Subject: Powered leg exoskeleton, made to order

We are a small firm that fits walking and working aids to one customer at a time, for clinics and workshops. We need a powered lower-body exoskeleton, worn from the waist to the feet. Our wearers can stand and keep their balance, but their legs are weak or tire early. The machine helps them; it needn't lift them. We expect to order 50 a year.

Wearers weigh up to 100 kg and have their hip joints 860 to 900 mm above their soles. We set each machine to its wearer. They walk, climb steps and sit on chairs, so the hips must bend 95 degrees forward and 15 back, the knees 100, and the ankles 12 up and 20 down. Each hip and knee needs 20 N m of lasting help and 35 N m at the peak. The hips turn at up to 180 degrees a second and the knees at up to 270.

The battery must last 2.5 hours at an average draw of 52 W. The supply should be 25.2 V nominal, because our other equipment uses that. The whole machine must stay under 20 kg and pass through a door with 700 mm of clear width.

If someone presses stop, or the battery or a control fails, the knees must not give way under the load that the drives were carrying. The wearer must also be able to get out without tools. Either hand must reach the stop.

It is used indoors, among dust and splashes. Hands and clothes touch it all day, so we want no sharp edges and no cables outside that can catch.

Later we will add an arm module at the back of the waist. It takes 3 A and data through a five-pin M12 plug. Its weight isn't settled yet.

# The design

**1. What the wearer puts into the machine**

The wearer stands on the soles, so body weight goes to the floor through their own legs and the foot plates. I take 1,000 N on one heel. With 17 kg of machine it is 1,148 N before any impact, so the foot's sums must be redone. The links carry the drive torque. A cuff near its joint sees the largest force: 35 N m / 0.094 m = 372 N at the thigh and, with the knee's brake slipping, 50 / 0.117 = 427 N at the shank. Both figures are for the cuffs at their highest setting. I also allow 200 N on the lumbar panel, 300 N on a belt anchor and 75 N m on an ankle stop.

**2. Four drives inside a 700 mm door**

- A gearmotor on the joint's axis is the simplest layout. The shank's inner face is 247 mm from the centre at the knee. Gearhead, motor, brake and encoder are 45 + 74 + 20 + 12 = 151 mm long, so the machine would be 2 x (247 + 151) = 796 mm wide. That fails.
- I lay each motor along the link below its joint and turn the corner with a bevel pair. The link is 46 mm thick, and the width is about 610 mm, at the soles, with the legs at their longest.
- A driven ankle would hang another 0.57 kg of gearmotor at each foot. The brief asks only for movement there, so the ankles are sprung.

**3. 35 N m from a 32 mm motor**

- The planetary gearhead gives 49:1 and the bevel pair 35:11, together 155.9:1. I assume 75% efficiency.
- Lasting torque: 6.1 A x 0.028 N m/A x 155.9 x 0.75 = 20 N m. At 10.7 A it is 35 N m.
- Speed at 20 N m: the driver draws at most 6 A from the battery, which leaves (25.2 x 6 - 6.1² x 0.25) x 0.75 / 20 = 5.3 rad/s, or 305 degrees a second.
- At the peak the gearhead carries 35 x 11/35 / 0.95 = 11.6 N m against its limit of 12.
- The bevel gears are 16MnCr5, module 1.75 and 9.5 mm wide, with straight teeth that a mill can cut. The crown's 62.2 mm nearly fills the link's head, so a larger pair won't fit. Flank stress at the peak is estimated at 1,430 MPa, which calls for a life test.

**4. One bearing and a hub that measures torque**

- A crossed roller ring, 30 x 55 x 10 mm, takes tilt and thrust in 10 mm of height. Two ball bearings would need spacing that the link doesn't have.
- The 42CrMo4 output hub narrows to a tube of 15 by 12 mm. At 35 N m its shear is 35,000 x 7.5 / 2,934 = 89 MPa, enough for two strain gauges to read.
- A lug on the link runs in an arc slot of the plate. It meets a polyurethane buffer first, then metal 3 degrees past the working range.

**5. Knees that hold without power**

- A worm gear would lock by itself. At 45% efficiency, though, the motor would need 35 / (0.028 x 155.9 x 0.45) = 18 A, well over its 10.7 A.
- A brake on the joint would have to hold 35 N m itself. On the rotor, 0.24 N m just holds that: 0.24 x 155.9 = 37.4 N m at the knee, without counting friction.
- Springs close the brake and current opens it, so a stop, a flat pack or a broken lead all lock the knee. If a control fails with the power on, the drivers must drop the brakes themselves, which is still to be programmed.
- The hips have no brakes. The wearer can lean, step with stiff legs, or open the buckles.

**6. Legs set to one wearer**

- Each link is a milled 6061 channel. The plate or bar below slides 35 mm in it and is clamped by six M4 screws. At the longest setting 97 mm of the bar is still inside.
- The bars are 7075, 60 x 7 mm. The most that one carries on edge is the ankle stop's 75 N m: 75,000 / (7 x 60² / 6) = 18 MPa, and under 40 where two clamp holes cut the section.
- The cuffs slide 10 mm. They are PA12 with five ribs under a 6 mm foam pad.
- There is no hinge for hip splay or foot roll, which saves mass and width. The price is that the soles roll in a deep squat, by an estimated 11 degrees, and the wearer has to shift the feet. On weak legs that can end in a fall, so each foot needs a roll pivot of at least 15 degrees, because the roll nears 13 with hip, knee and ankle at their limits. Its mass, width and height have to be worked out.

**7. Feet under wearer and machine**

- Tread, midsole, 8 mm plate of 7075 and insole add up to 3 + 5 + 8 + 1 = 17 mm under the wearer.
- The ankle turns on an 18 mm stainless pin in a PTFE-lined bush, against two polyurethane springs, which together give about 0.45 N m a degree.
- Two L-shaped brackets reach under the sole. Their feet are as thick as the midsole, so the tread stays flat.

**8. Waist, battery and arm module**

- A milled 6061 band joins both hips and carries the boards in a PA12 shell behind the wearer.
- The battery could sit there too, but the shell is only 24.5 mm deep inside and the boards need that. It hangs on the belt in front, with the stop button on top, where either hand reaches it.
- Seven 21700 cells give 25.2 V and 151 Wh.
- A lumbar disc holds the M12 socket under a screwed cap.

**9. Current through turning joints**

A cable looped round the outside of a joint would catch. One ribbon of six cores runs in a covered groove of each plate, through the hub's lower flange, and one and a quarter turns round its waist. The coil opens as the joint bends. Each leg has its own 12 A fuse and stop relay.

**10. What 50 a year asks of the shapes**

- **Milled:** band, links, plates, bars, brackets and soles. Pockets get round corners, and edges that hands meet are to be broken after milling.
- **Turned:** hubs, ankle pins, lumbar disc and gear blanks.
- **Laser-cut:** strap lugs, belt anchors, retainers and clamp strips.
- **Sintered PA12:** covers, shells, cuffs and battery case. No mould has to be made for shapes this curved. The rear shell is split in three to fit the printer.
- **Cut from sheet or webbing:** cuff pads, treads and straps. The lumbar pad is moulded foam.

**Bought**

Gearmotors with encoders (the knees' with brakes), bearings, battery, computer, stop button, keypad, buckles, polyurethane springs and buffers, sensors and screws.

**Assembly**

1. Fit bearing, retainer, encoder board and drive into each link.
2. Set each thigh on its hip plate, fit the hub and draw the cable through. Then add gear guard, shim and crown gear.
3. Clamp the knee plate into the thigh, and fit the thigh's driver and cover.
4. Set the shank on the knee plate in the same way. Build the foot, clamp its bar into the shank, and fit driver, cover and both cuffs.
5. Screw the lumbar post and disc to the band, then bolt the legs to it. Add belt anchors, shell, boards, lumbar panel, battery and belt.

For service, the cuff comes off first, by two screws under its pad. Two more screws and two catches then free the link's cover, which gives access to gears and driver. The battery is charged in place.

**Check against the brief**

- **Hip height 860 to 900 mm above the soles:** met, 834 to 904. The hip drives stand about 851 to 921 mm above them, but their axes slope down toward the wearer and pass some 17 mm lower at the hip joints. With ankle bars 10 mm shorter the range would end at 894 mm, and the tallest wearers would lack about 6 mm.
- **Hip 95 and 15 degrees:** met, 108 and 21. The thigh cuffs pass closely under the battery, so the gap has to be worked out and checked on the first wearer.
- **Knee 100 degrees:** met, 112. **Ankle 12 and 20:** met, 15 and 25.
- **Sitting on chairs:** missed for now. The soles roll as the wearer sits down, which can end in a fall, until each foot has its roll pivot.
- **20 and 35 N m:** not shown. The motor's currents give just that at an assumed 75% efficiency, so the torque is to be measured, and a shortfall needs a stronger motor. Motor heating and gear life are to be tested.
- **180 and 270 degrees a second:** met at 25.2 V and 20 N m. At 22 V the knee reaches 264, just short, so the run must end at 22.5 V, where it reaches 270. At the peak torque the driver's limit of 6 A from the battery leaves (25.2 x 6 - 10.7² x 0.25) x 0.75 / 35 = 2.6 rad/s, or 150 degrees a second. Whether that is enough must be asked of the buyer.
- **2.5 hours at 52 W:** to be measured. The run takes 130 of a new pack's 151 Wh, but all of that must come above 22.5 V. If it doesn't, a larger pack is needed, and a worn pack that no longer gives it must be replaced.
- **25.2 V nominal:** met, 7 x 3.6 V.
- **Under 20 kg:** to be weighed. The target estimate is 15 kg, but the pieces may add up to about 17.
- **700 mm door:** met, about 610.
- **Knees hold without power:** missed for now. By calculation it is 37.4 against 35 N m, which is too thin a margin, so each brake is to be tested. While a drive lowers the wearer, friction helps the motor too, so the controller caps the torque at 35 N m by the hub's gauges. The brakes don't hold a whole crouching wearer. With about 98 kg above the knees, 481 N on each leg x 0.425 m, the thigh at its longest, x sin(half the bend) reaches 37.4 N m at 21 degrees. Beyond that they slip, and friction raises the slip to about 50 N m. The gearhead then carries 50 x 0.95 x 11/35 = 14.9 N m, over its repeated peak of 12. To hold 1.5 times the load without counting friction, the brake needs 1.5 x 35 / 155.9 = 0.34 N m, and it must still be checked that one so strong fits the present place, 30 mm across and 20 mm long. It then slips at about 71 N m, so the gearhead's supplier must confirm 21 N m as a rare load, and bevel teeth, hub and cuffs have to be worked out for that.
- **Exit without tools:** buckles and hook and loop; to be tested with the knees locked.
- **Stop within reach:** met, in front, 82 mm left of the middle.
- **100 kg wearer:** to be tested. The weak spot is the sole plate round its bracket screws when an ankle meets its stop. In 7 mm it would see an estimated 413 MPa against a yield of 503. The 8 mm plate brings that to about 413 x (7/8)² = 316 MPa, and costs 1 mm of hip height. The fatigue strength is only about 160 MPa, so the plate must be thicker there unless the stop is met rarely.
- **Dust and splashes:** missed for now. At the longest setting 27 mm of each clamp slot lies open into the link and needs a cover. The rest is to be tested.
- **No sharp edges:** to be tested by hand. The sole plate stands 2 mm out over the midsole, where a hand can meet its lower rim too, so both rims have a 1 mm chamfer.
- **No cables outside:** met on the legs. Missed at the belt, where the battery's cables lie bare behind the strap for a few centimetres at each end of their sleeve. The sleeve has to reach the grommets. How it passes the strap's hems, and bends where the belt swings at its anchor, has to be worked out.
- **Arm module:** 3 A met, as the socket takes 16. That rating means L-coding, which A-coded data plugs don't fit, so the buyer must name the coding. The coupling's strength stays open until the module's weight is known.

**To be done next**

The model that follows doesn't have the feet's roll pivots, the stronger knee brakes, the longer cable sleeve or the clamp slots' covers yet. All four must be worked out and made before its release.

design.py (build123d, millimetres) builds the pieces and their assembly, and ends with product, the parts list, where each made piece names the folder of its shop programs. Part 1 of 4:

FILE: design.py
"""Powered lower-body exoskeleton: a pelvic frame and two legs with driven hips and knees and sprung ankles."""

import functools
import math

from build123d import *


LEFT, RIGHT = 1, -1
SIDES = (LEFT, RIGHT)
LOW = (Align.CENTER, Align.CENTER, Align.MIN)
HIGH = (Align.CENTER, Align.CENTER, Align.MAX)
LEAD_IN = 0.4
EDGE_BREAK = 0.3  # on the cut edges that a hand meets

# Skeleton
HIP_X, HIP_Z, SPLAY = 207.5, 868, 8
PELVIS_Z, PELVIS_TILT = 873, 4
KNEE_BEND = 5
FOOT_X, FOOT_Y, TOE_OUT, ANKLE_Z = 206.5, 15, 16, 80
HIP_FLEXION, HIP_EXTENSION, KNEE_FLEXION, TOES_UP, TOES_DOWN = 108, 21, 112, 15, 25
LENGTH_TRAVEL, CUFF_TRAVEL = 35, 10

# Links: x across, y up the link from its joint, z outward from its inner face
THIGH_L, SHANK_L, LINK_W, LINK_T = 295, 338, 72, 46
LINK_R = LINK_W / 2
SEAM_Z, COVER_SKIN, COVER_CHAMFER = 39, 1.6, 5
TAPER_FROM, TAPER_R = 185, 780
HEAD_Z, LEDGE_Z, LEDGE_Y, LEDGE_RUN = 13.5, 8, -21, 7
SWING_Y, SWING_SLOPE, SWING_RAMP = -48, 24, 11  # room for the plate at full flexion, and a ramp that lifts a finger out of it
LINK_WALL, FLOOR_Z, THIN_FLOOR_Z, POCKET_R = 2.5, 10.5, 2.5, 4.5
ROOM = LINK_R - LINK_WALL
HEAD_FLOOR_END = -39
COVER_SCREWS = [(x, -90) for x in (-26, 26)]
CATCH_X, CATCH_DROP, CATCH_HOLE, CATCH_BARB, END_WALL, LIP_PLAY, LIP_WALL = 22, 9.5, 4, 1.1, 5, 0.25, 1.35
LIP_Z, HOOK_T, HOOK_GRIP, HOOK_SPAN, HOOK_ROOM = SEAM_Z - 2.5, 1.2, 0.8, 36, 0.3  # the cover's hook in the link's head
UNDERCUT_D, UNDERCUT_W, UNDERCUT_DEPTH, UNDERCUT_Z = 16, 2, 1.2, LIP_Z - 0.6
UNDERCUT_R, HOOK_ENDS = ROOM + UNDERCUT_DEPTH - UNDERCUT_D / 2, (90 - HOOK_SPAN / 2, 90 + HOOK_SPAN / 2)

# Length adjustment, measured from the link's lower end
BAR_W, BAR_T, BAR_IN, BAR_PLAY = 60, 7, 132, 0.15
CLAMP_X, CLAMP_ROWS, CLAMP_SUNK = 21, (52, 87, 122), 0.5
STRIP_W, STRIP_T, STRIP_END = 10, 4, 6
BAR_CABLE_HOLE, BAR_CABLE_D, BAR_BUSH_BORE, CABLE_SLOT_W = 47, 11, 9.4, 12

# Output bearing, hub and stop
BEARING_ID, BEARING_OD, BEARING_W, BEARING_Z = 30, 55, 10, 7
BEARING_TOP = BEARING_Z + BEARING_W
CHAMBER_Z = BEARING_TOP - 0.15  # the outer ring stands proud, so that the retainer nips it
SPIGOT_D, SPIGOT_Z, LIP_D = 66, 5, 51
RETAINER_T, RETAINER_R, PINION_GAP = 2, 30.25, 26
RETAINER_ANGLES = [-47, 10, 66, 114, 170, 227]
BOSS_D, BOSS_T, RIM_D, RIM_STEP, WEB_T = 71, 13, 67, 0.5, 4.7
HUB_D, HUB_BORE, HUB_SPIGOT, HUB_PILOT_D, HUB_PILOT_H, HUB_PCD, HUB_DOWEL_R = 34, 12, 3, 14, 2.5, 22, 11.5
HUB_FOOT = BEARING_TOP - HUB_SPIGOT
WAIST_D, WAIST_Z, WAIST_TOP, WAIST_RUN, GAUGE_SPAN, GAUGE_H = 15, 22.4, 31.8, 0.6, 48, 6  # the waist is a plain tube that no screw clamps: 550 microstrain at peak torque
PLATE_SPIGOT_Z = HUB_FOOT - 0.4  # the hub clamps the inner ring before it meets the plate
PLATE_SCREW_SEAT, PLATE_SCREW_ROOM = 6.2, 9
STOP_R, STOP_SPAN, STOP_DEPTH, STOP_PLAY, STOP_CORNER = 18.4, 30, 3.4, 0.3, 1.6
STOP_FLOOR = WEB_T - STOP_DEPTH
STOP_PAD_W, STOP_PAD_L, STOP_PAD_T, STOP_PAD_PROUD = 6, 6, 4, 0.9
STOP_SPARE = 3  # degrees past the range at which the lug has squeezed the buffer flush and meets metal
MAGNET_OD, MAGNET_Z, MAGNET_H = 38, 18, 4
GUARD_Z, GUARD_T, GUARD_PLAY, GUARD_SKIRT, GUARD_WALL = 32.4, 1, 0.4, 9, 1.2
TROUGH_W, TROUGH_WALL, TROUGH_FRONT, RELIEF_Y, RELIEF_D, RELIEF_Z = 24.4, 1.7, 20.5, -26.5, 12, 15.8

# The legs' cable
CORE_D, CORES, GAUGE_LEAD_D = 1.2, 6, 0.8
CABLE_WAY_Y, CABLE_WAY_D, CABLE_MOUTH_D, CABLE_MOUTH_Z, GUIDE_BORE, GUIDE_Z, GUIDE_L = 11, 5.5, 8, 5, 4.6, 6.5, 16
COIL_Z, LANE_X, LANE_W, FENCE_FROM, FENCE_TO = 27.8, 31.2, 1.7, -8, -24

MODULE, PINION_TEETH, CROWN_TEETH, PRESSURE_ANGLE = 1.75, 11, 35, 20
ADDENDUM, SHIFT, BACKLASH, FACE_W, ROOT_FULLNESS = 0.85, 0.25, 0.18, 9.5, 0.95  # the backlash leaves room for what the quench distorts
CONE_DISTANCE = MODULE / 2 * math.hypot(PINION_TEETH, CROWN_TEETH)
DRIVE_Z = 28
CROWN_D, CROWN_WEB_Z, CROWN_SEAT_Z, CROWN_BACK_Z, CROWN_CHAMFER, CROWN_RECESS_D = 62.2, 36.3, 40, 43.4, 1.5, 33
CROWN_GAP_AT, PINION_GAP_AT = 270, 90 + 180 / PINION_TEETH
SHIM_T = 0.3  # nominal; the crown's and the pinion's shim are picked from 0.1 to 0.5 to set backlash and contact
HUB_TOP = CROWN_WEB_Z - SHIM_T

# Pinion block, gearhead and motor, measured from the joint's axis down the link
JOURNAL_D, JOURNAL_OD, JOURNAL_W, NEEDLE_W = 15, 28, 7, 13
BLOCK_FROM, BLOCK_TO, BLOCK_W, BLOCK_TOP, EAR_W, EAR_TOP = 39.5, 71.5, 37, 44, 56, 20
FRONT_BEARING, REAR_BEARING, END_FLOAT = 41, 66, 0.15
SHOULDER_D, SHOULDER_L, PINION_END = 18, 3, 76
BLOCK_SCREWS = [(x, y) for x in (-23.5, 23.5) for y in (-55, -67)]
BLOCK_DOWELS = [(x, -61) for x in (-23.5, 23.5)]
FLANGE_TO, FLANGE_SCREWS = 81.5, [(x, y) for x in (-14.5, 14.5) for y in (-12.5, 12.5)]
GEARHEAD_D, GEARHEAD_L, GEARHEAD_RATIO, GEARHEAD_PCD, GEARHEAD_PILOT = 32, 45, 49, 26, 21
SHAFT_D, SHAFT_L, KEY_W, KEY_L = 8, 21, 3, 14
MOTOR_D, MOTOR_L, ROTOR_D, ROTOR_SHAFT_D, ROTOR_TAIL_L, ENCODER_L = 32, 74, 16, 5, 4, 12
GEARHEAD_END = FLANGE_TO + GEARHEAD_L
MOTOR_END = GEARHEAD_END + MOTOR_L
RATED_TORQUE, PEAK_TORQUE = 20, 35

# Knee brake, between motor and rotor encoder; in the shank, encoder and driver lie lower by its length
BRAKE_D, BRAKE_L, BRAKE_PLATE_T, BRAKE_DISC_D, BRAKE_DISC_T, BRAKE_HUB_D, BRAKE_GAP = 30, 20, 2, 24, 2, 8, 0.1
BRAKE_TORQUE, SLIP_TORQUE = 0.24, 50  # at the rotor, and at the knee with the gears' friction

# Boards
DRIVER_W, DRIVER_L, DRIVER_Y, DRIVER_BOARD_Z, BOARD_T = 64, 60, -245, CHAMBER_Z + 1.2, 1.6
DRIVER_HOLES = [(x, y) for x in (-11, 11) for y in (-26, 26)]
SINK_W, SINK_L, SINK_Y, THERMAL_T = 28, 14, -233, 1.5
ENCODER_R0, ENCODER_R1, ENCODER_SPAN, THIN_BOARD_T = 19.8, 33, 116, 1
ANKLE_BOARD_D, ANKLE_BOARD_HOLES = 42, [(-16, 0), (16, 0)]
POWER_W, POWER_H, POWER_Z = 140, 76, 168
POWER_HOLES = [(x, y) for x in (-65, 65) for y in (-33, 33)]
COMPUTER_W, COMPUTER_H, COMPUTER_Z = 85, 56, 76
COMPUTER_HOLES = [(x, y) for x in (-39, 19) for y in (-24.5, 24.5)]
DRIVER_SOCKETS = {"bus": (25, 23), "motor": (28, 9.5), "rotor": (-28, 6.4), "joint": (-28, -9.6), "gauge": (28, -16), "ankle": (0, -26),
                  "brake": (19, -26)}  # the bus has one on each side
POWER_SOCKETS = {"battery": (61, 6), "stop": (66, 22.5), "leg": (63, -14), "arm": (-61.5, 8), "computer": (-10, -32), "brake": (-52, -29.5),
                 "keypad": (28, -34)}  # each leg has one
RESISTOR_AT, RESISTOR_W, RESISTOR_L, RESISTOR_H, RESISTOR_FOOT = (-88, 196), 28, 28, 14, 2.4
RESISTOR_HOLES = [(way * 9.9, way * 9.15) for way in SIDES]
ENCODER_SOCKET, ANKLE_SOCKETS = (0.5, 26.5), {"bus": (0, -15.5), "force": (0, 15.5)}
POWER_SOCKET_H, SIGNAL_SOCKET_H = 9, 4.3

# Offset plates
NECK_W, NECK_L, CRANK_L, CRANK_OUT, CRANK_IN, BAR_RUN, KNEE_SETBACK = 52, 57, 22, 6, 15, 314, 4
GROOVE_FROM, GROOVE_W, GROOVE_DEPTH, GROOVE_LID, CHANNEL_W, CENTRE_CAP_D, COVER_PLAY = 13, 13, 3, 1, 8.4, 32.5, 0.5
HIP_GROOVE_BEND, HIP_GROOVE_L = 48, 110
HIP_TWIST_X = (-36, 12, 60)
HIP_TWIST = [  # height, then the inner and the outer face at the three places of HIP_TWIST_X
    (42, (0, 0, 0), (7, 7, 7)),
    (58, (0, 1.5, 4), (7, 10, 14)),
    (76, (0.5, 5, 10), (8, 16.5, 22)),
    (104, (-2, 8, 15), (7, 23.5, 30.5)),
    (142, (-2, 12.5, 20), (8, 30, 36)),
    (180, (1.5, 17, 25), (11, 35.5, 41.5))]
HIP_OUTLINE = [(-27, 0, 0), (-27, 100, 300), (-24, 185, 0), (62, 185, 0), (62, 176, 0), (42, 160, 20), (44, 90, 200), (33, -3, 0)]
ANKLE_NECK_Y = 26

# Pelvis: x to the left hip, y backward, z up from the hips
BAND_Z, BAND_TOP, BAND_FRONT, BAND_BACK, BAND_INSIDE = 167, 227, -13, 173, 145
BAND_FLAT, BAND_R, BAND_INNER_R, BAND_CURL_R, BAND_CURL_AT = 120, 107, 85, 145, (82, 64)
BAND_NOSE_R, BAND_TOP_CHAMFER, BAND_LOW_CHAMFER, BAND_TOE_IN = 12, 1.5, 3, 15
BAND_WALL, BAND_POCKET_DEPTH, BAND_POCKET_R, BAND_RIB = 4, 54, 6.5, 14
HIP_SCREWS = [(199.5, -3), (204.5, 13), (209, 29), (213, 45)]
HIP_DOWELS = [((a[0] + b[0]) / 2, (a[1] + b[1]) / 2) for a, b in (HIP_SCREWS[:2], HIP_SCREWS[2:])]
HIP_SCREW_Z = 200
SHELL_WALL, SHELL_FLANGE, SHELL_CHAMFER, BOARD_POST = 2.5, 5, 9, 5.5
SHELL_SCREWS = [(x, z) for x in (-110, 110) for z in (180, 212)]
WING_ANGLES, WING_SCREW_Z, WING_FRONT, WING_FLANGE_END, WING_SEAT = (4, 45), 197, 10, 73, 2.2
WING_EDGE = [(0, 143, 0), (50, 107, 80), (97, 81, 150), (150, 68, 0)]
TONGUE = [(85, 0, 26), (112, 66, 24), (140, 71, 0)]
PANEL_BACK, PANEL_FLAT, PANEL_R, PANEL_T = 118, 70, 110, 3
PANEL_EDGE = [(89, 0, 30), (119, 70, 60), (186, 128, 0)]
PANEL_SCREWS = [(x, z) for x in (-62, 62) for z in (24, 118, 212)]
PAD_T, PAD_RIM, PAD_ROUND = 10, 9, 7
DISC_D, DISC_Z, DISC_RIM_T, DISC_T, CAP_D, CAP_RISE, POST_T = 100, 236, 11, 20, 55, 4, 23
POST_BLEND_R, POST_TOE = 5, 0.8
CAP_THREAD, CAP_DEPTH = 52, 11
DISC_SCREWS = [(-16.5, 11), (16.5, 11), (-8.5, -18), (8.5, -18)]
POST_SCREWS = [(x, BAND_BACK - POST_T / 2) for x in (-30, 30)]
SOCKET_THREAD, SOCKET_CABLE_Z, POST_SCREW_SEAT, DISC_SCREW_SEAT = 12, 206, 25, 3.8

# Belt and battery
WEBBING_T, WEB_WIDE, WEB_MID, WEB_ANKLE, WEB_NARROW = 1.5, 46, 38, 30, 25
BELT_Z, ANCHOR_T, ANCHOR_H, ANCHOR_REACH, ANCHOR_SCREW_Z = 1054, 3, 60, 34, (181, 193)
ANCHOR_BAR_W, ANCHOR_SLOT_W = 6, 5.6
CASE_AT, CASE_R0, CASE_R1, CASE_L, CASE_H, CASE_CHAMFER = (9, 98, 1060), 251, 280, 190, 96, 7.5  # high enough for the thigh cuffs to pass under it
CASE_MID = (CASE_R0 + CASE_R1) / 2
CASE_WALL, CASE_END_WALL, CASE_FLOOR, CASE_CORNER_R, CASE_RIM, CASE_POST_D = 3, 4, 2, 6, 1, 9
LID_T, LID_PLAY, LID_RIB, LID_RIB_H, LID_BARB, LID_COLLAR_D, GASKET_T, GASKET_GAP = 3, 0.25, 2, 10, 0.5, 5.2, 1.5, 1
CASE_LEDGE = CASE_H / 2 - LID_T - GASKET_GAP
# What lies in the case is placed by its length along the case's middle, from the right end
LID_SCREWS_AT, BUTTON_AT, BUTTON_WELL, DRAINS_AT = (5.8, CASE_L - 5.8), 168.5, 2, (14, 70, 140)
KEYPAD_AT, KEYPAD_L, KEYPAD_W, KEYPAD_T, KEYPAD_WELL, KEYPAD_TAIL = 116, 70, 18, 1, 0.6, (142, 2)
CELL_D, CELL_L, CELL_FIRST, CELL_STEP, PACK_H, PACK_RISE, PACK_BOARD_W, PACK_BOARD_END = 21.6, 70, 22, 21.5, 80, 7.2, 17, 137
CELL_LAST, PACK_Z = CELL_FIRST + 6 * CELL_STEP, PACK_RISE - CASE_H / 2
CUSHION_W, CUSHION_T, CUSHION_GAP, CUSHIONS_AT = 18, 6, 4.2, (28, 116)
CUSHION_SEAT = PACK_Z + PACK_H + CUSHION_GAP
PORT_AT, PORT_WELL, PORT_FLOOR, PORT_THREAD, PORT_INSERT_D = (171, 3), 3.5, 6, 8, 10  # the charge socket
GROMMET_W, GROMMET_H, GROMMET_Z = 6.5, 17.5, -10
GROMMET_CABLES = [(3.6, 7.2, -3.5), (2.4, 2.4, 2.3), (2.4, 2.4, 5.3)]  # each cable's thickness, width and height
SHELL_GROMMET_AT, SLEEVE_T, SLEEVE_WALL = (187, 169), 7, 1.5
EAR_REACH, EAR_R, EAR_D, EAR_GAP, EAR_T, BELT_PIN_D, BELT_PIN_L, STRAP_BAR_D = 6, CASE_R0 + 9, 10, 48, 7.5, 5, 60, 4
BELT_BUCKLE_AT, BELT_BUCKLE_TURN, BELT_BOW_AT, BELT_BOW_R = (-139, -110), -46, (55, -27), 120
BELT_LIFT = 26  # how far the belt can be swung up about its anchors, in degrees
BUCKLE_L, TOE_BUCKLE_L = 66, 50
BELT_TAIL_END = 160  # the belt's spare length lies behind the case, up to here

# Cuffs: x backward, y toward the other leg; a post is (x, y, radius) of a curve that the cuff wraps
CUFF_WALL, CUFF_FOAM, CUFF_SCREW_Z, SADDLE_W = 3.5, 6, 34, 64
CUFF_SKIN, CUFF_RIB, CUFF_RIB_W, CUFF_RIB_ROWS = 2.2, 10, 4, (-30, -15, 0, 15, 30)  # under the pad; the ribs are deepest at the link
CUFF_SEAT, WASHER_D, WASHER_T = 3.5, 15, 1.2
CUFF_RIM, KEEPER, KEEPER_T, KEEPER_BASE, KEEPER_BASE_T = 8, 0.48, 3.4, 0.68, 0.8  # the keepers' heights are shares of the cuff's
THIGH_CUFF = dict(at=-104, height=104, tip_height=70, posts=[(-150, 134, 4), (-30, 128, 124), (15, 78, 74), (78, 130, 4)],
                  keepers=[(0.15, 0.465), (0.66, 0.86)], buckle=(-80, 194, 18), guides=[(20, 160, 30)])
SHANK_CUFF = dict(at=-127, height=128, tip_height=76, posts=[(-65, 109, 4), (-12, 69, 65), (30, 80, 76), (96.5, 109, 4)],
                  keepers=[(0.15, 0.365), (0.59, 0.83)], buckle=(12, 147, 0), guides=[])

# Ankle: z outward along its axis from the middle of the foot
ANKLE_D, EYE_Z, EYE_T, BRACKET_Z, BRACKET_T, BRACKET_W = 70, 43, 9, 53, 8, 41
CAP_Z = BRACKET_Z + BRACKET_T
ANKLE_CAP_TOP, ANKLE_CAP_RIM, ANKLE_CAP_FACE_D, ANKLE_CAP_BORE = 78, 7, 48, 48
ANKLE_PIN_D, ANKLE_PIN_BORE, ANKLE_PIN_HEAD_D, ANKLE_PIN_HEAD_T = 18, 11, 24, 1.5
BUSH_OD, BUSH_L, BUSH_FLANGE_D, BUSH_FLANGE_T, BUSH_BOSS_TOP, THRUST_T = 20, 12, 26, 1, 64, 1
ANKLE_PIN_TOP, ANKLE_PIN_END_D, ANKLE_GROOVE_D, ANKLE_BOARD_Z = 68, 17, 16.2, 71.5
ANKLE_PIN_SEAT = ANKLE_PIN_D - 0.05  # a press fit
SPRING_R, SPRING_W, SPRING_T, SPRING_SPAN, SPRING_PRELOAD, DOG_D, DOG_L = 21, 7.5, 6, 125, 2.5, 8, 12
ANKLE_STOP_R, ANKLE_STOP_W, ANKLE_STOP_SPAN, ANKLE_STOP_Z = 31, 4.6, 18, 48
LINER_R, LINER_SPAN, LINER_W, LINER_WALL = 19, 30, 7, 1
STRAP_R, STRAP_RISE, STRAP_HEM, STRAP_LAP = 30.5, 24, 25, 70
STRAP_LUG_T, STRAP_BAR_R, STRAP_BAR_W, STRAP_SLOT_W = 3, 44, 5, 4.5
STRAP_LUG_ROOT = [(25, 13), (31, 21)]  # the root spreads under the cap to the width of the lug
HEEL_STRAP_REACH, HEEL_STRAP_R, HEEL_PAD_W, HEEL_PAD_H, HEEL_PAD_T, HEEL_PAD_RISE, HEEL_PAD_SEAM = 62, 120, 72, 74, 5, 6, 6

# Foot: y backward from the ankle
SOLE_L, SOLE_W, SOLE_Y, SOLE_T, TREAD_T, MIDSOLE_T, INSOLE_T = 284, 100, -66, 8, 3, 5, 1
SOLE_Z = TREAD_T + MIDSOLE_T
SOLE_TOP = SOLE_Z + SOLE_T
BRACKET_FOOT_T, BRACKET_FOOT_END, BRACKET_CORNER_R = MIDSOLE_T, 12, 6
BRACKET_SCREWS = [(x, y) for x in (20, 40) for y in (-12, 12)]
LUG_Y, LUG_W, LUG_T, LUG_BAR_Z, LUG_TAB, TOE_TILT = -110, 36, 2, 31, 20, 15
LUG_SILL_Z, LUG_SILL_W = 18, 23
LUG_SCREWS = [(38, y) for y in (-10, 10)]
TOE_BUCKLE_RISE, TOE_TAIL = 31, 12  # a strap's spare length ends so far below its lug's bar
FORCE_SENSORS, FORCE_SENSOR_D, FORCE_SENSOR_T, FORCE_SENSOR_SEAT = [(0, 36), (0, -140)], 25, 0.6, 0.4

# Metric screws: pitch, clearance hole, countersunk head
METRIC = {2: (0.4, 2.4, 4.4), 3: (0.5, 3.4, 6.72), 4: (0.7, 4.5, 8.96), 5: (0.8, 5.5, 11.2), 6: (1, 6.6, 13.44)}
CUT = dict(mode=Mode.SUBTRACT)
KEEP = dict(mode=Mode.INTERSECT)


# ---------------------------------------------------------------- Places

def polar(r, degrees):
    return r * math.cos(math.radians(degrees)), r * math.sin(math.radians(degrees))


def ring_of(diameter, count, start=0):
    return [polar(diameter / 2, start + 360 * k / count) for k in range(count)]


def outward(side):
    """z out to that side, y up."""
    return Plane((0, 0, 0), (0, side, 0), (side, 0, 0)).location


def level(z, frame=Pos()):
    """The plane at z that faces up the frame's z."""
    return Plane(frame * Pos(0, 0, z))


def under(z, frame=Pos()):
    """The same plane facing down; y runs the other way on it."""
    return Plane(frame * Pos(0, 0, z) * Rot(180, 0, 0))


def flipped(points):
    return [(x, -y) for x, y in points]


PELVIS = Pos(0, 0, PELVIS_Z) * Rot(PELVIS_TILT, 0, 0)
CRANK = Pos(0, NECK_L, 0) * Rot(CRANK_OUT, 0, 0)
DRIVE = Pos(0, 0, DRIVE_Z) * Rot(90, 0, 0)  # z down the link along the pinion's axis
DISC = Pos(0, BAND_BACK, DISC_Z) * Rot(90, 180, 0)  # z backward, y up
SHELL_INSIDE = BAND_INSIDE - SHELL_WALL
SHELL_BOARDS = Pos(0, SHELL_INSIDE - BOARD_POST, 0) * Rot(90, 0, 0)  # z forward, y up


def thigh_on_knee_plate(side=LEFT):
    return CRANK * Pos(0, CRANK_L, 0) * Rot(-CRANK_IN, 0, 0) * Pos(-side * KNEE_SETBACK, BAR_RUN, 0)


def hip_place(side):
    return Pos(side * HIP_X, 0, HIP_Z) * Rot(0, -side * SPLAY, 0) * outward(side)


def knee_place(side):
    return hip_place(side) * thigh_on_knee_plate(side).inverse()


def shank_place(side):
    return knee_place(side) * Rot(0, 0, side * KNEE_BEND)


def foot_place(side):
    return Pos(side * FOOT_X, FOOT_Y, 0) * Rot(0, 0, side * TOE_OUT)


def ankle_place(side, face):
    return foot_place(side) * Pos(0, 0, ANKLE_Z) * outward(face)


def anchor_place(side):
    """On the band's inner face between the first two hip screws: x forward on the left, z toward the wearer."""
    x, y = polar(BAND_INNER_R, -BAND_TOE_IN)
    face = Pos(side * (BAND_FLAT + x), BAND_INSIDE - BAND_INNER_R + y, 0) * Rot(0, 0, -side * BAND_TOE_IN)
    return face * Pos(0, -32.5, 0) * outward(-side)


def wing_screw_place(side, angle):
    """On the band's inner face: z toward the wearer."""
    centre = Pos(side * BAND_FLAT, BAND_INSIDE - BAND_INNER_R, WING_SCREW_Z)
    return centre * Rot(0, 0, side * angle) * Pos(side * BAND_INNER_R, 0, 0) * outward(-side)


PELVIS_ON_HIP = hip_place(LEFT).inverse() * PELVIS
EYE_ON_SHANK = shank_place(LEFT).inverse() * ankle_place(LEFT, LEFT)
HIP_GROOVE = Pos(0, HIP_GROOVE_BEND, GROOVE_DEPTH) * Rot(SPLAY, 0, 0)


def taper(y):
    """How far a link's outer face has dropped at y."""
    run = max(-y - TAPER_FROM, 0)
    return TAPER_R - math.sqrt(TAPER_R ** 2 - run ** 2)


def catch_place(length):
    """On a link's lower end face: z down the link."""
    return Pos(0, -length, SEAM_Z - taper(-length) - CATCH_DROP) * Rot(90, 0, 0)


def clamp_points(length):
    return [(x, row - length) for x in (-CLAMP_X, CLAMP_X) for row in CLAMP_ROWS]


# ---------------------------------------------------------------- Sketches and features that many pieces share

def outline(corners):
    """A face from corners (x, y) or (x, y, radius)."""
    with BuildSketch() as sketch:
        points = [c[:2] for c in corners]
        area = sum(a[0] * b[1] - a[1] * b[0] for a, b in zip(points, points[1:] + points[:1]))
        Polygon(*(points if area > 0 else points[::-1]), align=None)
        for x, y, *radius in corners:
            if radius and radius[0]:
                fillet(sketch.vertices().sort_by_distance((x, y, 0))[0], radius[0])
    return sketch.sketch


def both_halves(half):
    return half + [(-x, *rest) for x, *rest in half[::-1]]


def panel(x0, y0, x1, y1, radius=0):
    return outline([(x0, y0, radius), (x1, y0, radius), (x1, y1, radius), (x0, y1, radius)])


def discs(points, diameter):
    with BuildSketch() as sketch:
        with Locations(*points):
            Circle(diameter / 2)
    return sketch.sketch


def slot(a, b, width):
    with BuildSketch() as sketch:
        SlotCenterPoint(((a[0] + b[0]) / 2, (a[1] + b[1]) / 2), b, width)
    return sketch.sketch


def arc_slot(radius, start, end, width):
    with BuildSketch() as sketch:
        SlotArc(Edge.make_three_point_arc(*(polar(radius, a) for a in (start, (start + end) / 2, end))), width)
    return sketch.sketch


def sector(r0, r1, start, end, corner=0):
    with BuildSketch() as sketch:
        with BuildLine():
            for r in (r0, r1):
                ThreePointArc(*(polar(r, a) for a in (start, (start + end) / 2, end)))
            for a in (start, end):
                Line(polar(r0, a), polar(r1, a))
        make_face()
        if corner:
            fillet(sketch.vertices(), corner)
    return sketch.sketch


def prism(sketch, z0, z1, frame=Pos(), mode=Mode.ADD):
    """Extrudes a sketch from z0 to z1 of a frame."""
    return extrude(frame * Pos(0, 0, z0) * sketch, amount=z1 - z0, dir=Plane(frame).z_dir, mode=mode)


def turned(profile, frame=Pos(), mode=Mode.ADD):
    """Revolves corners (r, z) about a frame's z."""
    return revolve(frame * Rot(90, 0, 0) * outline(profile), Axis(frame.position, Plane(frame).z_dir), mode=mode)


def drilled(face, points, diameter, depth):
    prism(discs(points, diameter), -depth, 0, face.location, **CUT)


def tapped(face, points, size, depth):
    """A blind thread and its tap drill, two pitches deeper."""
    pitch = METRIC[size][0]
    drilled(face, points, size, depth)
    drilled(face, points, size - pitch, depth + 2 * pitch)


def countersunk(face, points, size, depth, sunk=0):
    _, hole, head = METRIC[size]
    mouth = head / 2 + sunk
    for x, y in points:
        turned([(0, 0), (mouth, 0), (hole / 2, hole / 2 - mouth), (hole / 2, -depth), (0, -depth)], face.location * Pos(x, y), **CUT)


def other_hand(left):
    with BuildPart() as part:
        mirror(left, Plane.YZ)
    return part.part


FRONT_VIEW = Rot(90, 0, 0)  # a sketch of (x, z); its z runs forward
SIDE_VIEW = Plane.YZ.location  # a sketch of (y, z); its z runs along x
RESISTOR = FRONT_VIEW * Pos(*RESISTOR_AT, -BAND_INSIDE)
SHELL_GROMMET = FRONT_VIEW * Pos(*SHELL_GROMMET_AT, -WING_FRONT - SHELL_WALL - 1)


# ---------------------------------------------------------------- Paths round posts, for straps, cuffs and the band

def lace(posts):
    """The taut path round posts (x, y, radius), turning left at a positive radius: steps of (start, heading, length, radius)."""
    runs = []
    for (xa, ya, ra), (xb, yb, rb) in zip(posts, posts[1:]):
        span = math.hypot(xb - xa, yb - ya)
        heading = math.atan2(yb - ya, xb - xa) - math.asin((rb - ra) / span)
        start = (xa + ra * math.sin(heading), ya - ra * math.cos(heading))
        runs.append((start, heading, math.sqrt(span ** 2 - (rb - ra) ** 2), 0))
    steps = runs[:1]
    for (_, _, radius), run in zip(posts[1:], runs[1:]):
        heading = steps[-1][1]
        sweep = (run[1] - heading) * math.copysign(1, radius) % math.tau
        steps += [(spot(steps[-1:], steps[-1][2])[0], heading, sweep * abs(radius), radius), run]
    return steps


def path_length(steps):
    return sum(step[2] for step in steps)


def spot(steps, s, out=0):
    """Point and heading at s along a path, moved out to its right."""
    for k, ((x, y), heading, length, radius) in enumerate(steps):
        if s <= length or k == len(steps) - 1:
            break
        s -= length
    if radius:
        turn = heading + s / radius
        x, y, heading = x + radius * (math.sin(turn) - math.sin(heading)), y - radius * (math.cos(turn) - math.cos(heading)), turn
    else:
        x, y = x + s * math.cos(heading), y + s * math.sin(heading)
    return (x + out * math.sin(heading), y - out * math.cos(heading)), heading


def stretch(steps, start, end):
    """The part of a path between two lengths."""
    kept, at = [], 0
    for _, _, length, radius in steps:
        a, b = max(start, at), min(end, at + length)
        if b > a + 1e-6:
            kept.append((*spot(steps, a), b - a, radius))
        at += length
    return kept


def path_edges(steps, out):
    edges = []
    for step in steps:
        a, m, b = (spot([step], f * step[2], out)[0] for f in (0, 0.5, 1))
        edges.append(Edge.make_three_point_arc(a, m, b) if step[3] else Edge.make_line(a, b))
    return edges


def ribbon(steps, inner, outer):
    """The face between two offsets of a path."""
    with BuildSketch() as sketch:
        with BuildLine():
            add(path_edges(steps, inner) + path_edges(steps, outer))
            for s in (0, path_length(steps)):
                Line(spot(steps, s, inner)[0], spot(steps, s, outer)[0])
        make_face()
    return sketch.sketch


def enclosed(steps, out=0):
    """The face inside a U-shaped path."""
    with BuildSketch() as sketch:
        with BuildLine():
            add(path_edges(steps, out))
            Line(spot(steps, 0, out)[0], spot(steps, path_length(steps), out)[0])
        make_face()
    return sketch.sketch


STRAP_LAYER = WEBBING_T + 0.2


def looped(posts, tails, layers=(1, 1)):
    """A strap's middle line, which wraps its first and last post and runs back on itself, so many layers up; with no tail it ends free."""
    steps = lace(posts)
    first, last = ([(*spot(steps, s, -math.copysign(layer * STRAP_LAYER, post[2]))[0], 0)] * bool(tail)
                   for s, tail, layer, post in zip((tails[0], path_length(steps) - tails[1]), tails, layers, (posts[0], posts[-1])))
    return lace([*first, *posts, *last])


def turned_back(posts, bar, back):
    """Posts that lead a strap round a buckle's bar (x, y), and on its own outside back over so many of the posts before."""
    steps, ease = lace([posts[-1], (*bar, -LOOP_R)]), 4
    settles = spot(steps, path_length(steps) - 10, STRAP_LAYER + ease)[0]
    return [*posts, (*bar, -LOOP_R), (*settles, ease), *[(x, y, -r - STRAP_LAYER) for x, y, r in posts[::-1][:back]]]


def webbing(steps, width):
    with BuildPart() as part:
        extrude(ribbon(steps, -WEBBING_T / 2, WEBBING_T / 2), amount=width / 2, both=True)
    return part.part


def wrapped_sheet(steps, thickness, half_height, count=25):
    """Foam cut flat and laid along a path; half_height(f) gives its edge from f = 0 to 1."""
    with BuildPart() as part:
        for k in range(count):
            f = (1 - math.cos(math.pi * k / (count - 1))) / 4 + k / (count - 1) / 2
            (x, y), heading = spot(steps, f * path_length(steps))
            with BuildSketch(Plane((x, y, 0), (-math.sin(heading), math.cos(heading), 0), (math.cos(heading), math.sin(heading), 0))):
                Rectangle(thickness, 2 * half_height(f))
        loft()
    return part.part


def post_at(place, radius):
    return place.position.X, place.position.Y, radius


def u_path(half):
    return lace(both_halves(half))


BAND_OUTER = u_path([(188, -38, 0), (*BAND_CURL_AT, BAND_CURL_R), (BAND_FLAT, BAND_BACK - BAND_R, BAND_R)])
BAND_INNER = u_path([post_at(anchor_place(LEFT) * Pos(45, 0), 0), (BAND_FLAT, BAND_INSIDE - BAND_INNER_R, BAND_INNER_R)])
PANEL_PATH = u_path([(PANEL_FLAT + PANEL_R, -38, 0), (PANEL_FLAT, PANEL_BACK - PANEL_R, PANEL_R)])
FAR = 400


def behind(y):
    return panel(-FAR, y, FAR, FAR)


# ---------------------------------------------------------------- Pelvis

def band_plan(inset=0):
    with BuildSketch() as plan:
        add(enclosed(BAND_OUTER, -inset))
        add(enclosed(BAND_INNER, inset), **CUT)
        add(behind(BAND_FRONT), **KEEP)
    return plan.sketch


def band_pockets():
    """Lightening pockets between the ribs that take screws"""
    inner, rib = BAND_INNER_R + BAND_WALL, BAND_RIB / 2
    turn = math.degrees(rib / inner)
    with BuildSketch() as pockets:
        add(panel(POST_SCREWS[1][0] + rib, BAND_INSIDE + BAND_WALL, SHELL_SCREWS[-1][0] - rib, BAND_BACK - BAND_WALL, BAND_POCKET_R))
        for start, end, width in ((WING_ANGLES[0] + turn, WING_ANGLES[1] - turn, 15), (WING_ANGLES[1] + turn, 91, 18.5)):
            add(Pos(BAND_FLAT, BAND_INSIDE - BAND_INNER_R) * sector(inner, inner + width, start, end, BAND_POCKET_R))
        mirror(about=Plane.YZ)
    return pockets.sketch


def make_pelvic_band():
    with BuildPart() as band:
        prism(band_plan(), BAND_Z, BAND_TOP)
        for z, size in ((BAND_TOP, BAND_TOP_CHAMFER), (BAND_Z, BAND_LOW_CHAMFER)):
            rim = band.edges().filter_by_position(Axis.Z, z - 0.1, z + 0.1)
            guide = Wire(path_edges(BAND_OUTER, 0)).moved(Pos(0, 0, z))
            chamfer([e for e in rim if guide.distance_to(e @ 0.5) < 0.01], size)
        prism(outline([(BAND_FRONT, 0), (FAR, 0), (FAR, BAND_TOP), (BAND_FRONT, BAND_TOP, BAND_NOSE_R)]), -FAR, FAR, SIDE_VIEW, **KEEP)
        prism(band_pockets(), BAND_Z, BAND_Z + BAND_POCKET_DEPTH, **CUT)
        # Seats of the hip plates, shell, belt anchors and lumbar coupling
        drilled(level(BAND_TOP), both_halves(HIP_SCREWS), 11, BAND_TOP - HIP_SCREW_Z)
        drilled(level(BAND_TOP), both_halves(HIP_SCREWS), METRIC[6][1], BAND_TOP - BAND_Z)
        drilled(under(BAND_Z), flipped(both_halves(HIP_DOWELS)), 4.02, 7)
        tapped(level(-BAND_INSIDE, FRONT_VIEW), SHELL_SCREWS, 4, 9)
        for side in SIDES:
            tapped(level(1, anchor_place(side)), [(0, z) for z in ANCHOR_SCREW_Z], 4, 10)
            for angle in WING_ANGLES:
                tapped(level(1, wing_screw_place(side, angle)), [(0, 0)], 4, 10)
        tapped(Plane(DISC), DISC_SCREWS[2:], 5, 13.5)
        tapped(level(BAND_TOP), POST_SCREWS, 5, 11.5)
        drilled(Plane(RESISTOR), RESISTOR_HOLES, 3, 2 * BAND_WALL)
        drilled(level(BAND_TOP), [(0, POST_SCREWS[0][1])], 8, BAND_TOP - SOCKET_CABLE_Z)
        drilled(level(-BAND_INSIDE, FRONT_VIEW), [(0, SOCKET_CABLE_Z)], 10, POST_SCREWS[0][1] + 5 - BAND_INSIDE)
    return band.part


def shell_plan(inset=0, front=0):
    """Between the band and the lumbar panel."""
    with BuildSketch() as plan:
        add(enclosed(BAND_INNER, -inset))
        add(enclosed(PANEL_PATH, front), **CUT)
        add(behind(WING_FRONT + inset), **KEEP)
    return plan.sketch


def tongue_view(edge, inset=0, top=BAND_TOP):
    with BuildSketch() as view:
        add(outline(both_halves(edge + [(FAR, edge[-1][1], 0), (FAR, top, 0)])))
        if inset:
            offset(amount=-inset)
    return view.sketch


def shell_flange():
    with BuildSketch() as plan:
        add(enclosed(BAND_OUTER, -BAND_LOW_CHAMFER - 0.5))
        add(enclosed(BAND_INNER, -1), **CUT)
        add(behind(WING_FLANGE_END), **KEEP)
    return plan.sketch


def shell_block(inset, front):
    """The computer box, or with an inset the room in it."""
    with BuildPart() as block:
        prism(shell_plan(inset, front), 0, BAND_TOP)
        prism(tongue_view(TONGUE, inset), -FAR, FAR, FRONT_VIEW, **KEEP)
        bevel = SHELL_CHAMFER + 1.4 * inset
        prism(outline([(0, 0), (BAND_INSIDE - bevel, 0), (BAND_INSIDE + 5, bevel + 5), (BAND_INSIDE + 5, FAR), (0, FAR)]),
              inset - BAND_FLAT + 0.1, BAND_FLAT - 0.1 - inset, SIDE_VIEW, **KEEP)
    return block.part


def make_rear_shell():
    with BuildPart() as shell:
        add(shell_block(0, 0))
        prism(shell_flange() & panel(0.1 - BAND_FLAT, 0, BAND_FLAT - 0.1, FAR), BAND_Z - SHELL_FLANGE, BAND_Z)
        add(shell_block(SHELL_WALL, -5), **CUT)
        # Posts, cable ways, the brake resistor's window, and vents that drain downward
        prism(discs(PANEL_SCREWS, 8), -SHELL_INSIDE, -PANEL_BACK - PANEL_T, FRONT_VIEW)
        drilled(level(-PANEL_BACK - PANEL_T, FRONT_VIEW), PANEL_SCREWS, 2.3, 10)
        for holes, z, pilot in ((POWER_HOLES, POWER_Z, 2.3), (COMPUTER_HOLES, COMPUTER_Z, 1.7)):
            prism(discs(holes, 6.5), -BOARD_POST, 0, SHELL_BOARDS * Pos(0, z))
            drilled(Plane(SHELL_BOARDS * Pos(0, z)), holes, pilot, 7)
        drilled(level(-SHELL_INSIDE, FRONT_VIEW), SHELL_SCREWS, METRIC[4][1], SHELL_WALL)
        drilled(level(-SHELL_INSIDE, FRONT_VIEW), [(0, SOCKET_CABLE_Z)], 10, SHELL_WALL)
        prism(panel(114, 140, 136, 200, 5), -FAR, FAR, SIDE_VIEW, **CUT)
        prism(panel(-RESISTOR_W / 2 - 1, -RESISTOR_L / 2 - 1, RESISTOR_W / 2 + 1, RESISTOR_L / 2 + 1, 2), -1, SHELL_WALL + 1, RESISTOR, **CUT)
        for x in range(-45, 46, 10):
            prism(slot((x, 123), (x, 132), 2.5), 0, SHELL_WALL, **CUT)
    return shell.part


def wing_block(inset):
    with BuildPart() as block:
        prism(shell_plan(inset, inset), 0, BAND_TOP - inset)
        view = outline([(y, z + 1.15 * inset, r) for y, z, r in WING_EDGE] + [(WING_EDGE[-1][0], FAR), (0, FAR)])
        prism(view, BAND_FLAT + 0.1 + inset, FAR, SIDE_VIEW, **KEEP)
    return block.part


@functools.cache
def make_shell_wing_left():
    """The shell is wider than the printer, so its wings are pieces of their own"""
    with BuildPart() as wing:
        add(wing_block(0))
        prism(shell_flange() & panel(BAND_FLAT + 0.1, 0, FAR, FAR), BAND_Z - SHELL_FLANGE, BAND_Z)
        add(wing_block(SHELL_WALL), **CUT)
        # Open behind the lumbar panel; ways for the leg's and the battery's cable
        prism(ribbon(PANEL_PATH, -1, SHELL_WALL + 0.5) & panel(BAND_FLAT + 8, WING_FRONT + 8, FAR, FAR), 140, BAND_TOP - 8, **CUT)
        prism(panel(114, 140, 136, 200, 5), BAND_FLAT, BAND_FLAT + 2 * SHELL_WALL, SIDE_VIEW, **CUT)
        prism(panel(0, 130, 22, 160, 3), PANEL_FLAT + PANEL_R + 3, FAR, SIDE_VIEW, **CUT)
        prism(grommet_oval(0), 0, CASE_CORNER_R, SHELL_GROMMET, **CUT)
        prism(grommet_oval(2.5), -1, 1, SHELL_GROMMET, **CUT)
        prism(panel(-5.5, BAND_Z - 3, 5, ANCHOR_SCREW_Z[1] + 8), -1, ANCHOR_T + 2.6, anchor_place(LEFT), **CUT)
        for angle in WING_ANGLES:
            prism(discs([(0, 0)], METRIC[4][1]), -1, SHELL_WALL + 1, wing_screw_place(LEFT, angle), **CUT)
            prism(discs([(0, 0)], 8.5), WING_SEAT, SHELL_WALL + 1, wing_screw_place(LEFT, angle), **CUT)
    return wing.part


def make_shell_wing_right():
    return other_hand(make_shell_wing_left())

def make_lumbar_panel():
    with BuildPart() as plate:
        prism(ribbon(PANEL_PATH, -PANEL_T, 0) & behind(WING_FRONT), 0, BAND_TOP)
        prism(tongue_view(PANEL_EDGE), -FAR, FAR, FRONT_VIEW, **KEEP)
        # Sunk screw seats under the pad
        prism(discs(PANEL_SCREWS, 10), -PANEL_BACK - PANEL_T, -PANEL_BACK, FRONT_VIEW)
        front = level(PANEL_T - PANEL_BACK, FRONT_VIEW)
        drilled(front, PANEL_SCREWS, 6.5, PANEL_T)
        drilled(front, PANEL_SCREWS, 3.2, 2 * PANEL_T)
    return plate.part


@functools.cache
def make_lumbar_pad():
    with BuildPart() as pad:
        prism(ribbon(PANEL_PATH, -PANEL_T - PAD_T, -PANEL_T), 0, BAND_TOP)
        prism(tongue_view(PANEL_EDGE, PAD_RIM), -FAR, FAR, FRONT_VIEW, **KEEP)
        prism(behind(WING_FRONT + PAD_RIM), 0, BAND_TOP, **KEEP)
        guide = Wire(path_edges(PANEL_PATH, -PANEL_T - PAD_T))
        on_front = [e for e in pad.edges() if all(guide.distance_to(((e @ f).X, (e @ f).Y, 0)) < 0.01 for f in (0, 0.5, 1))]
        fillet([e for e in on_front if abs((e @ 0).Y - (e @ 1).Y) + abs((e @ 0).X - (e @ 1).X) > 0.01], PAD_ROUND)
    return pad.part


def make_lumbar_post():
    """Stands on the band in front of the disc; z backward from the band's rear face."""
    base = BAND_TOP - DISC_Z
    with BuildPart() as post:
        with BuildSketch(level(-POST_T)) as view:
            Circle(DISC_D / 2)
            add(panel(-DISC_D / 2 - POST_BLEND_R, base, DISC_D / 2 + POST_BLEND_R, base + POST_TOE))
            add(behind(base), **KEEP)
            fillet(view.vertices().filter_by_position(Axis.Y, base + POST_TOE / 2, base + 2 * POST_TOE).filter_by_position(Axis.X, -DISC_D / 2, DISC_D / 2), POST_BLEND_R)
        extrude(amount=POST_T)
        # Pocket, screw seats and the coupling's cable way
        prism(sector(26, DISC_D / 2 - 4, 62, 118, 5), 3 - POST_T, 0, **CUT)
        prism(discs([(0, 1)], 18), 3 - POST_T, 0, **CUT)
        tapped(Plane.XY, DISC_SCREWS[:2], 5, 13.5)
        foot = Pos(0, base, -POST_T / 2) * Rot(-90, 0, 0)
        prism(discs([(x, 0) for x, _ in POST_SCREWS], METRIC[5][1]), 0, DISC_D, foot, **CUT)
        prism(discs([(x, 0) for x, _ in POST_SCREWS], 10), POST_SCREW_SEAT, DISC_D, foot, **CUT)
        prism(discs([(0, 0)], 8), 0, 8, foot, **CUT)
    return post.part


def lumbar_disc_profile():
    r, floor = DISC_D / 2, DISC_T - CAP_DEPTH
    return [(0, 0), (r - 1, 0), (r, 1), (r, DISC_RIM_T), (r - 3, DISC_RIM_T + 3), (CAP_D / 2 + 1, DISC_T), (CAP_D / 2 + 0.5, DISC_T),
            (CAP_D / 2 + 0.5, DISC_T - 2), (CAP_THREAD / 2, DISC_T - 2), (CAP_THREAD / 2, floor), (0, floor)]


def make_lumbar_disc():
    with BuildPart() as disc:
        turned(lumbar_disc_profile())
        floor = level(DISC_T - CAP_DEPTH)
        drilled(floor, DISC_SCREWS, 9.5, DISC_T - CAP_DEPTH - DISC_SCREW_SEAT)
        drilled(floor, DISC_SCREWS, METRIC[5][1], DISC_T)
        drilled(floor, [(0, 0)], SOCKET_THREAD, DISC_T)
    return disc.part


def lumbar_cap_profile():
    seat, r = DISC_T - 2, CAP_THREAD / 2
    return [(0, seat), (r - 3, seat), (r - 3, seat - 6.5), (r - 0.8, seat - 6.5), (r, seat - 5.7), (r, seat - 2), (r - 0.8, seat - 2), (r - 0.8, seat),
            (CAP_D / 2 - EDGE_BREAK, seat), (CAP_D / 2, seat + EDGE_BREAK), (CAP_D / 2, DISC_T - EDGE_BREAK), (CAP_D / 2 - EDGE_BREAK, DISC_T), (0, DISC_T + CAP_RISE)]


def make_lumbar_cap():
    """Screws in over the arm module's socket; its M52 x 1 thread is greased with PTFE paste, so that a palm turns it."""
    with BuildPart() as cap:
        turned(lumbar_cap_profile())
    return cap.part


def make_lumbar_socket():
    floor = DISC_T - CAP_DEPTH
    with BuildPart() as socket:
        turned([(0, -3), (SOCKET_THREAD / 2, -3), (SOCKET_THREAD / 2, floor), (8, floor), (8, floor + 3), (6, floor + 3), (6, floor + 8), (0, floor + 8)])
        drilled(level(floor + 8), ring_of(5.5, 5), 1.2, 5)
    return socket.part


def make_computer():
    with BuildPart() as computer:
        prism(panel(-COMPUTER_W / 2, -COMPUTER_H / 2, COMPUTER_W / 2, COMPUTER_H / 2, 3), 0, BOARD_T)
        drilled(level(BOARD_T), COMPUTER_HOLES, 2.7, BOARD_T)
        for x0, y0, x1, y1, high in ((-22, -8, -4, 10, 8), (-35, 22, 15, 27, 8.5), (24, -26, 42, -12, 15), (24, -8, 42, 6, 15), (23, 10, 42, 26, 13), (0, -6, 12, 8, 1.2)):
            prism(panel(x0, y0, x1, y1), BOARD_T, BOARD_T + high)
    return computer.part


def make_brake_resistor():
    """Takes the drives' braking energy; the band is its heat sink"""
    with BuildPart() as resistor:
        prism(panel(-RESISTOR_H / 2, 0, RESISTOR_H / 2, RESISTOR_H, 1.5), -RESISTOR_L / 2, RESISTOR_L / 2, FRONT_VIEW)
        prism(discs([(0, RESISTOR_H / 2)], 3), -RESISTOR_L / 2 - 10, RESISTOR_L / 2 + 10, FRONT_VIEW)
        for way in SIDES:
            prism(panel(0, way * 4.5, way * RESISTOR_W / 2, way * RESISTOR_L / 2, 1.5), 0, RESISTOR_FOOT)
        drilled(level(RESISTOR_FOOT), RESISTOR_HOLES, 3.3, RESISTOR_FOOT)
    return resistor.part


def board(shape, holes, diameter, thickness):
    with BuildPart() as part:
        prism(shape, 0, thickness)
        drilled(level(thickness), holes, diameter, thickness)
    return part.part


def make_power_board():
    with BuildPart() as power:
        add(board(panel(-POWER_W / 2, -POWER_H / 2, POWER_W / 2, POWER_H / 2, 3), POWER_HOLES, 3.2, BOARD_T))
        # Holes for the pegs of the legs' sockets, Molex Nano-Fit
        x, y = POWER_SOCKETS["leg"]
        drilled(level(BOARD_T), [(side * (x + 3.67), y + way * 2.5) for side in SIDES for way in SIDES], 1.7, BOARD_T)
    return power.part


# ---------------------------------------------------------------- Belt and battery

LOOP_R = STRAP_BAR_D / 2 + WEBBING_T / 2 + 0.05
PIN_LOOP_R = LOOP_R + (BELT_PIN_D - STRAP_BAR_D) / 2
FLAT_LOOP_R = 3.05  # round a flat bar 4 x 2
STRAP_LOOP_R, ANCHOR_LOOP_R = (math.hypot(*bar) / 2 + WEBBING_T / 2 + 0.05 for bar in ((STRAP_BAR_W, STRAP_LUG_T), (ANCHOR_BAR_W, ANCHOR_T)))
ANCHOR_BAR = Pos(ANCHOR_REACH, 183.5) * Rot(0, 0, PELVIS_TILT)


def make_belt_anchor():
    slot_x = -(ANCHOR_BAR_W + ANCHOR_SLOT_W) / 2
    with BuildPart() as anchor:
        with BuildSketch():
            add(ANCHOR_BAR * panel(-16, -ANCHOR_H / 2, ANCHOR_BAR_W / 2, ANCHOR_H / 2, 4))
            add(outline([(-4.5, ANCHOR_SCREW_Z[1] + 7, 3), (-4.5, ANCHOR_SCREW_Z[0] - 12, 3), (ANCHOR_REACH - 12, 156), (ANCHOR_REACH - 14, ANCHOR_SCREW_Z[1] + 7)]))
            add(ANCHOR_BAR * slot((slot_x, 1 - WEB_WIDE / 2), (slot_x, WEB_WIDE / 2 - 1), ANCHOR_SLOT_W), **CUT)
            add(discs([(0, z) for z in ANCHOR_SCREW_Z], METRIC[4][1]), **CUT)
        extrude(amount=ANCHOR_T)
    return anchor.part


def anchor_seat(side):
    """The right anchor is the left one turned over."""
    return PELVIS * anchor_place(side) * (Pos() if side == LEFT else Pos(0, 0, ANCHOR_T) * Rot(0, 180, 0))


def case_angle(along):
    return 270 + math.degrees((along - CASE_L / 2) / CASE_MID)


def case_place(along, out=0, z=0):
    """x forward out of the case, y along it to the left."""
    return Rot(0, 0, case_angle(along)) * Pos(CASE_MID + out, 0, z)


def case_points(lengths):
    return [polar(CASE_MID, case_angle(along)) for along in lengths]


def case_ear(side):
    """The strap's pin at an end of the battery case: x out of the end."""
    return case_place(CASE_L * (side == LEFT), EAR_R - CASE_MID, BELT_Z - CASE_AT[2]) * Pos(0, side * EAR_REACH) * Rot(0, 0, side * 90)


def case_room(inset, ends=None):
    ends = ends or inset
    return sector(CASE_R0 + inset, CASE_R1 - inset, case_angle(ends), case_angle(CASE_L - ends), CASE_CORNER_R - inset)


def case_mouth():
    """The opening inside the gasket's ledge."""
    with BuildSketch() as mouth:
        add(case_room(CASE_WALL, CASE_END_WALL))
        add(discs(case_points(LID_SCREWS_AT), CASE_POST_D), **CUT)
    return mouth.sketch


def case_chamfer(size):
    """Takes the lower edge off the side that faces the wearer."""
    low = -CASE_H / 2
    turned([(CASE_R0 - 1, low - 1), (CASE_R0 + size + 1, low - 1), (CASE_R0 - 1, low + size + 1)], **CUT)


GROMMET = case_place(CASE_L, CASE_R0 + CASE_CORNER_R - CASE_MID, GROMMET_Z) * Pos(0, -CASE_CORNER_R) * Rot(0, 0, 135) * outward(LEFT)  # z out of the case's inner left corner
PORT = case_place(*PORT_AT, PORT_WELL - CASE_H / 2) * Rot(180, 0, 0)  # z down
LID_CATCHES = [case_place(CASE_L / 2, 0, CASE_H / 2 - LID_T - LID_RIB_H) * Rot(0, 0, turn) * Pos(CASE_R1 - CASE_MID - CASE_WALL, 0) for turn in (0, 180)]  # x into the wall


def upright_slot(width, height, y=0):
    return slot((0, y - (height - width) / 2), (0, y + (height - width) / 2), width) if height > width else discs([(0, y)], width)


def grommet_oval(more):
    return upright_slot(GROMMET_W + more, GROMMET_H + more)


def make_battery_case():
    top, posts = CASE_H / 2, case_points(LID_SCREWS_AT)
    with BuildPart() as case:
        prism(case_room(0), -top, top)
        fillet(case.edges().group_by(Axis.Z)[0], 3)
        case_chamfer(CASE_CHAMFER)
        with BuildPart(**CUT):
            prism(case_room(CASE_WALL, CASE_END_WALL), CASE_FLOOR - top, CASE_LEDGE - 12)
            prism(case_mouth(), CASE_LEDGE - 12, CASE_LEDGE)
            case_chamfer(CASE_CHAMFER + 1.4 * CASE_FLOOR)
        prism(case_room(CASE_RIM), CASE_LEDGE, top, **CUT)
        for side in SIDES:
            for way in SIDES:
                prism(slot((EAR_D / 2 - EAR_REACH - 3, 0), (0, 0), EAR_D), way * EAR_GAP / 2, way * (EAR_GAP / 2 + EAR_T), case_ear(side))
            prism(discs([(0, 0)], BELT_PIN_D + 0.2), -BELT_PIN_L / 2, top, case_ear(side), **CUT)
        # Seats of the lid's inserts and barbs, the pack's ribs and end stop, drains, the socket's well and the grommet's seat
        drilled(level(CASE_LEDGE), posts, 4, 7)
        for catch in LID_CATCHES:
            prism(panel(-1, -7, LID_BARB + 0.4, 7), -0.5, 3.1, catch, **CUT)
        for along in CUSHIONS_AT:
            prism(panel(-8, -2, CASE_R1 - CASE_MID - 2, 2), CASE_FLOOR - top, PACK_Z, case_place(along))
        prism(discs(posts[:1], CASE_POST_D), CASE_FLOOR - top, PACK_Z + 4)
        drilled(level(CASE_FLOOR - top), case_points(DRAINS_AT), 2, CASE_FLOOR)
        prism(discs([(0, 0)], 17.5), -PORT_FLOOR, PORT_WELL - CASE_FLOOR, PORT)
        prism(discs([(0, 0)], 13), 0, PORT_WELL, PORT, **CUT)
        drilled(Plane(PORT), [(0, 0)], PORT_INSERT_D, PORT_FLOOR)
        prism(grommet_oval(3), 1, CASE_CORNER_R - 1, GROMMET)
        prism(grommet_oval(2.5), -6, 1, GROMMET, **CUT)
        prism(grommet_oval(0), 0, CASE_CORNER_R + 1, GROMMET, **CUT)
    return case.part


def make_battery_grommet():
    """Grips the three cables; its flange takes a pull"""
    with BuildPart() as grommet:
        prism(grommet_oval(2), -0.5, 1)
        prism(grommet_oval(0.4), 1, CASE_CORNER_R)
        for cable in GROMMET_CABLES:
            prism(upright_slot(*cable), -1, CASE_CORNER_R, **CUT)
    return grommet.part


def make_battery_lid():
    top, under_side, inset = CASE_H / 2, CASE_H / 2 - LID_T, CASE_WALL + LID_PLAY
    button, screws = case_points([BUTTON_AT]), case_points(LID_SCREWS_AT)
    with BuildPart() as lid:
        prism(case_room(CASE_RIM + LID_PLAY), under_side, top)
        # Ribs, whose barbs hold the lid's middle down on the gasket until the walls are prised apart
        for r in (CASE_R0 + inset, CASE_R1 - inset - LID_RIB):
            prism(sector(r, r + LID_RIB, case_angle(12), case_angle(CELL_LAST + 5)), under_side - LID_RIB_H, under_side)
        for catch in LID_CATCHES:
            prism(outline([(-1, 0), (-LID_PLAY, 0), (LID_BARB, 2.2), (LID_BARB, 3), (-1, 3)]), -6, 6, catch * FRONT_VIEW)
        # Collars that set the gasket's squeeze, and the seats of cushions, keypad and stop button
        prism(discs(screws, LID_COLLAR_D), CASE_LEDGE, under_side)
        for along in CUSHIONS_AT:
            prism(panel(-10, -CUSHION_W / 2, 10, CUSHION_W / 2), CUSHION_SEAT, under_side, case_place(along))
        prism(keypad_plan(0.25), top - KEYPAD_WELL, top, KEYPAD, **CUT)
        prism(slot((-3, 0), (3, 0), 3), under_side, top, case_place(*KEYPAD_TAIL), **CUT)
        prism(discs(button, 20), top - BUTTON_WELL - 3, under_side)
        drilled(level(top), button, 16, BUTTON_WELL)
        drilled(level(top), button, 12.2, BUTTON_WELL + 3)
        countersunk(level(top), screws, 3, LID_T + GASKET_GAP)
    return lid.part
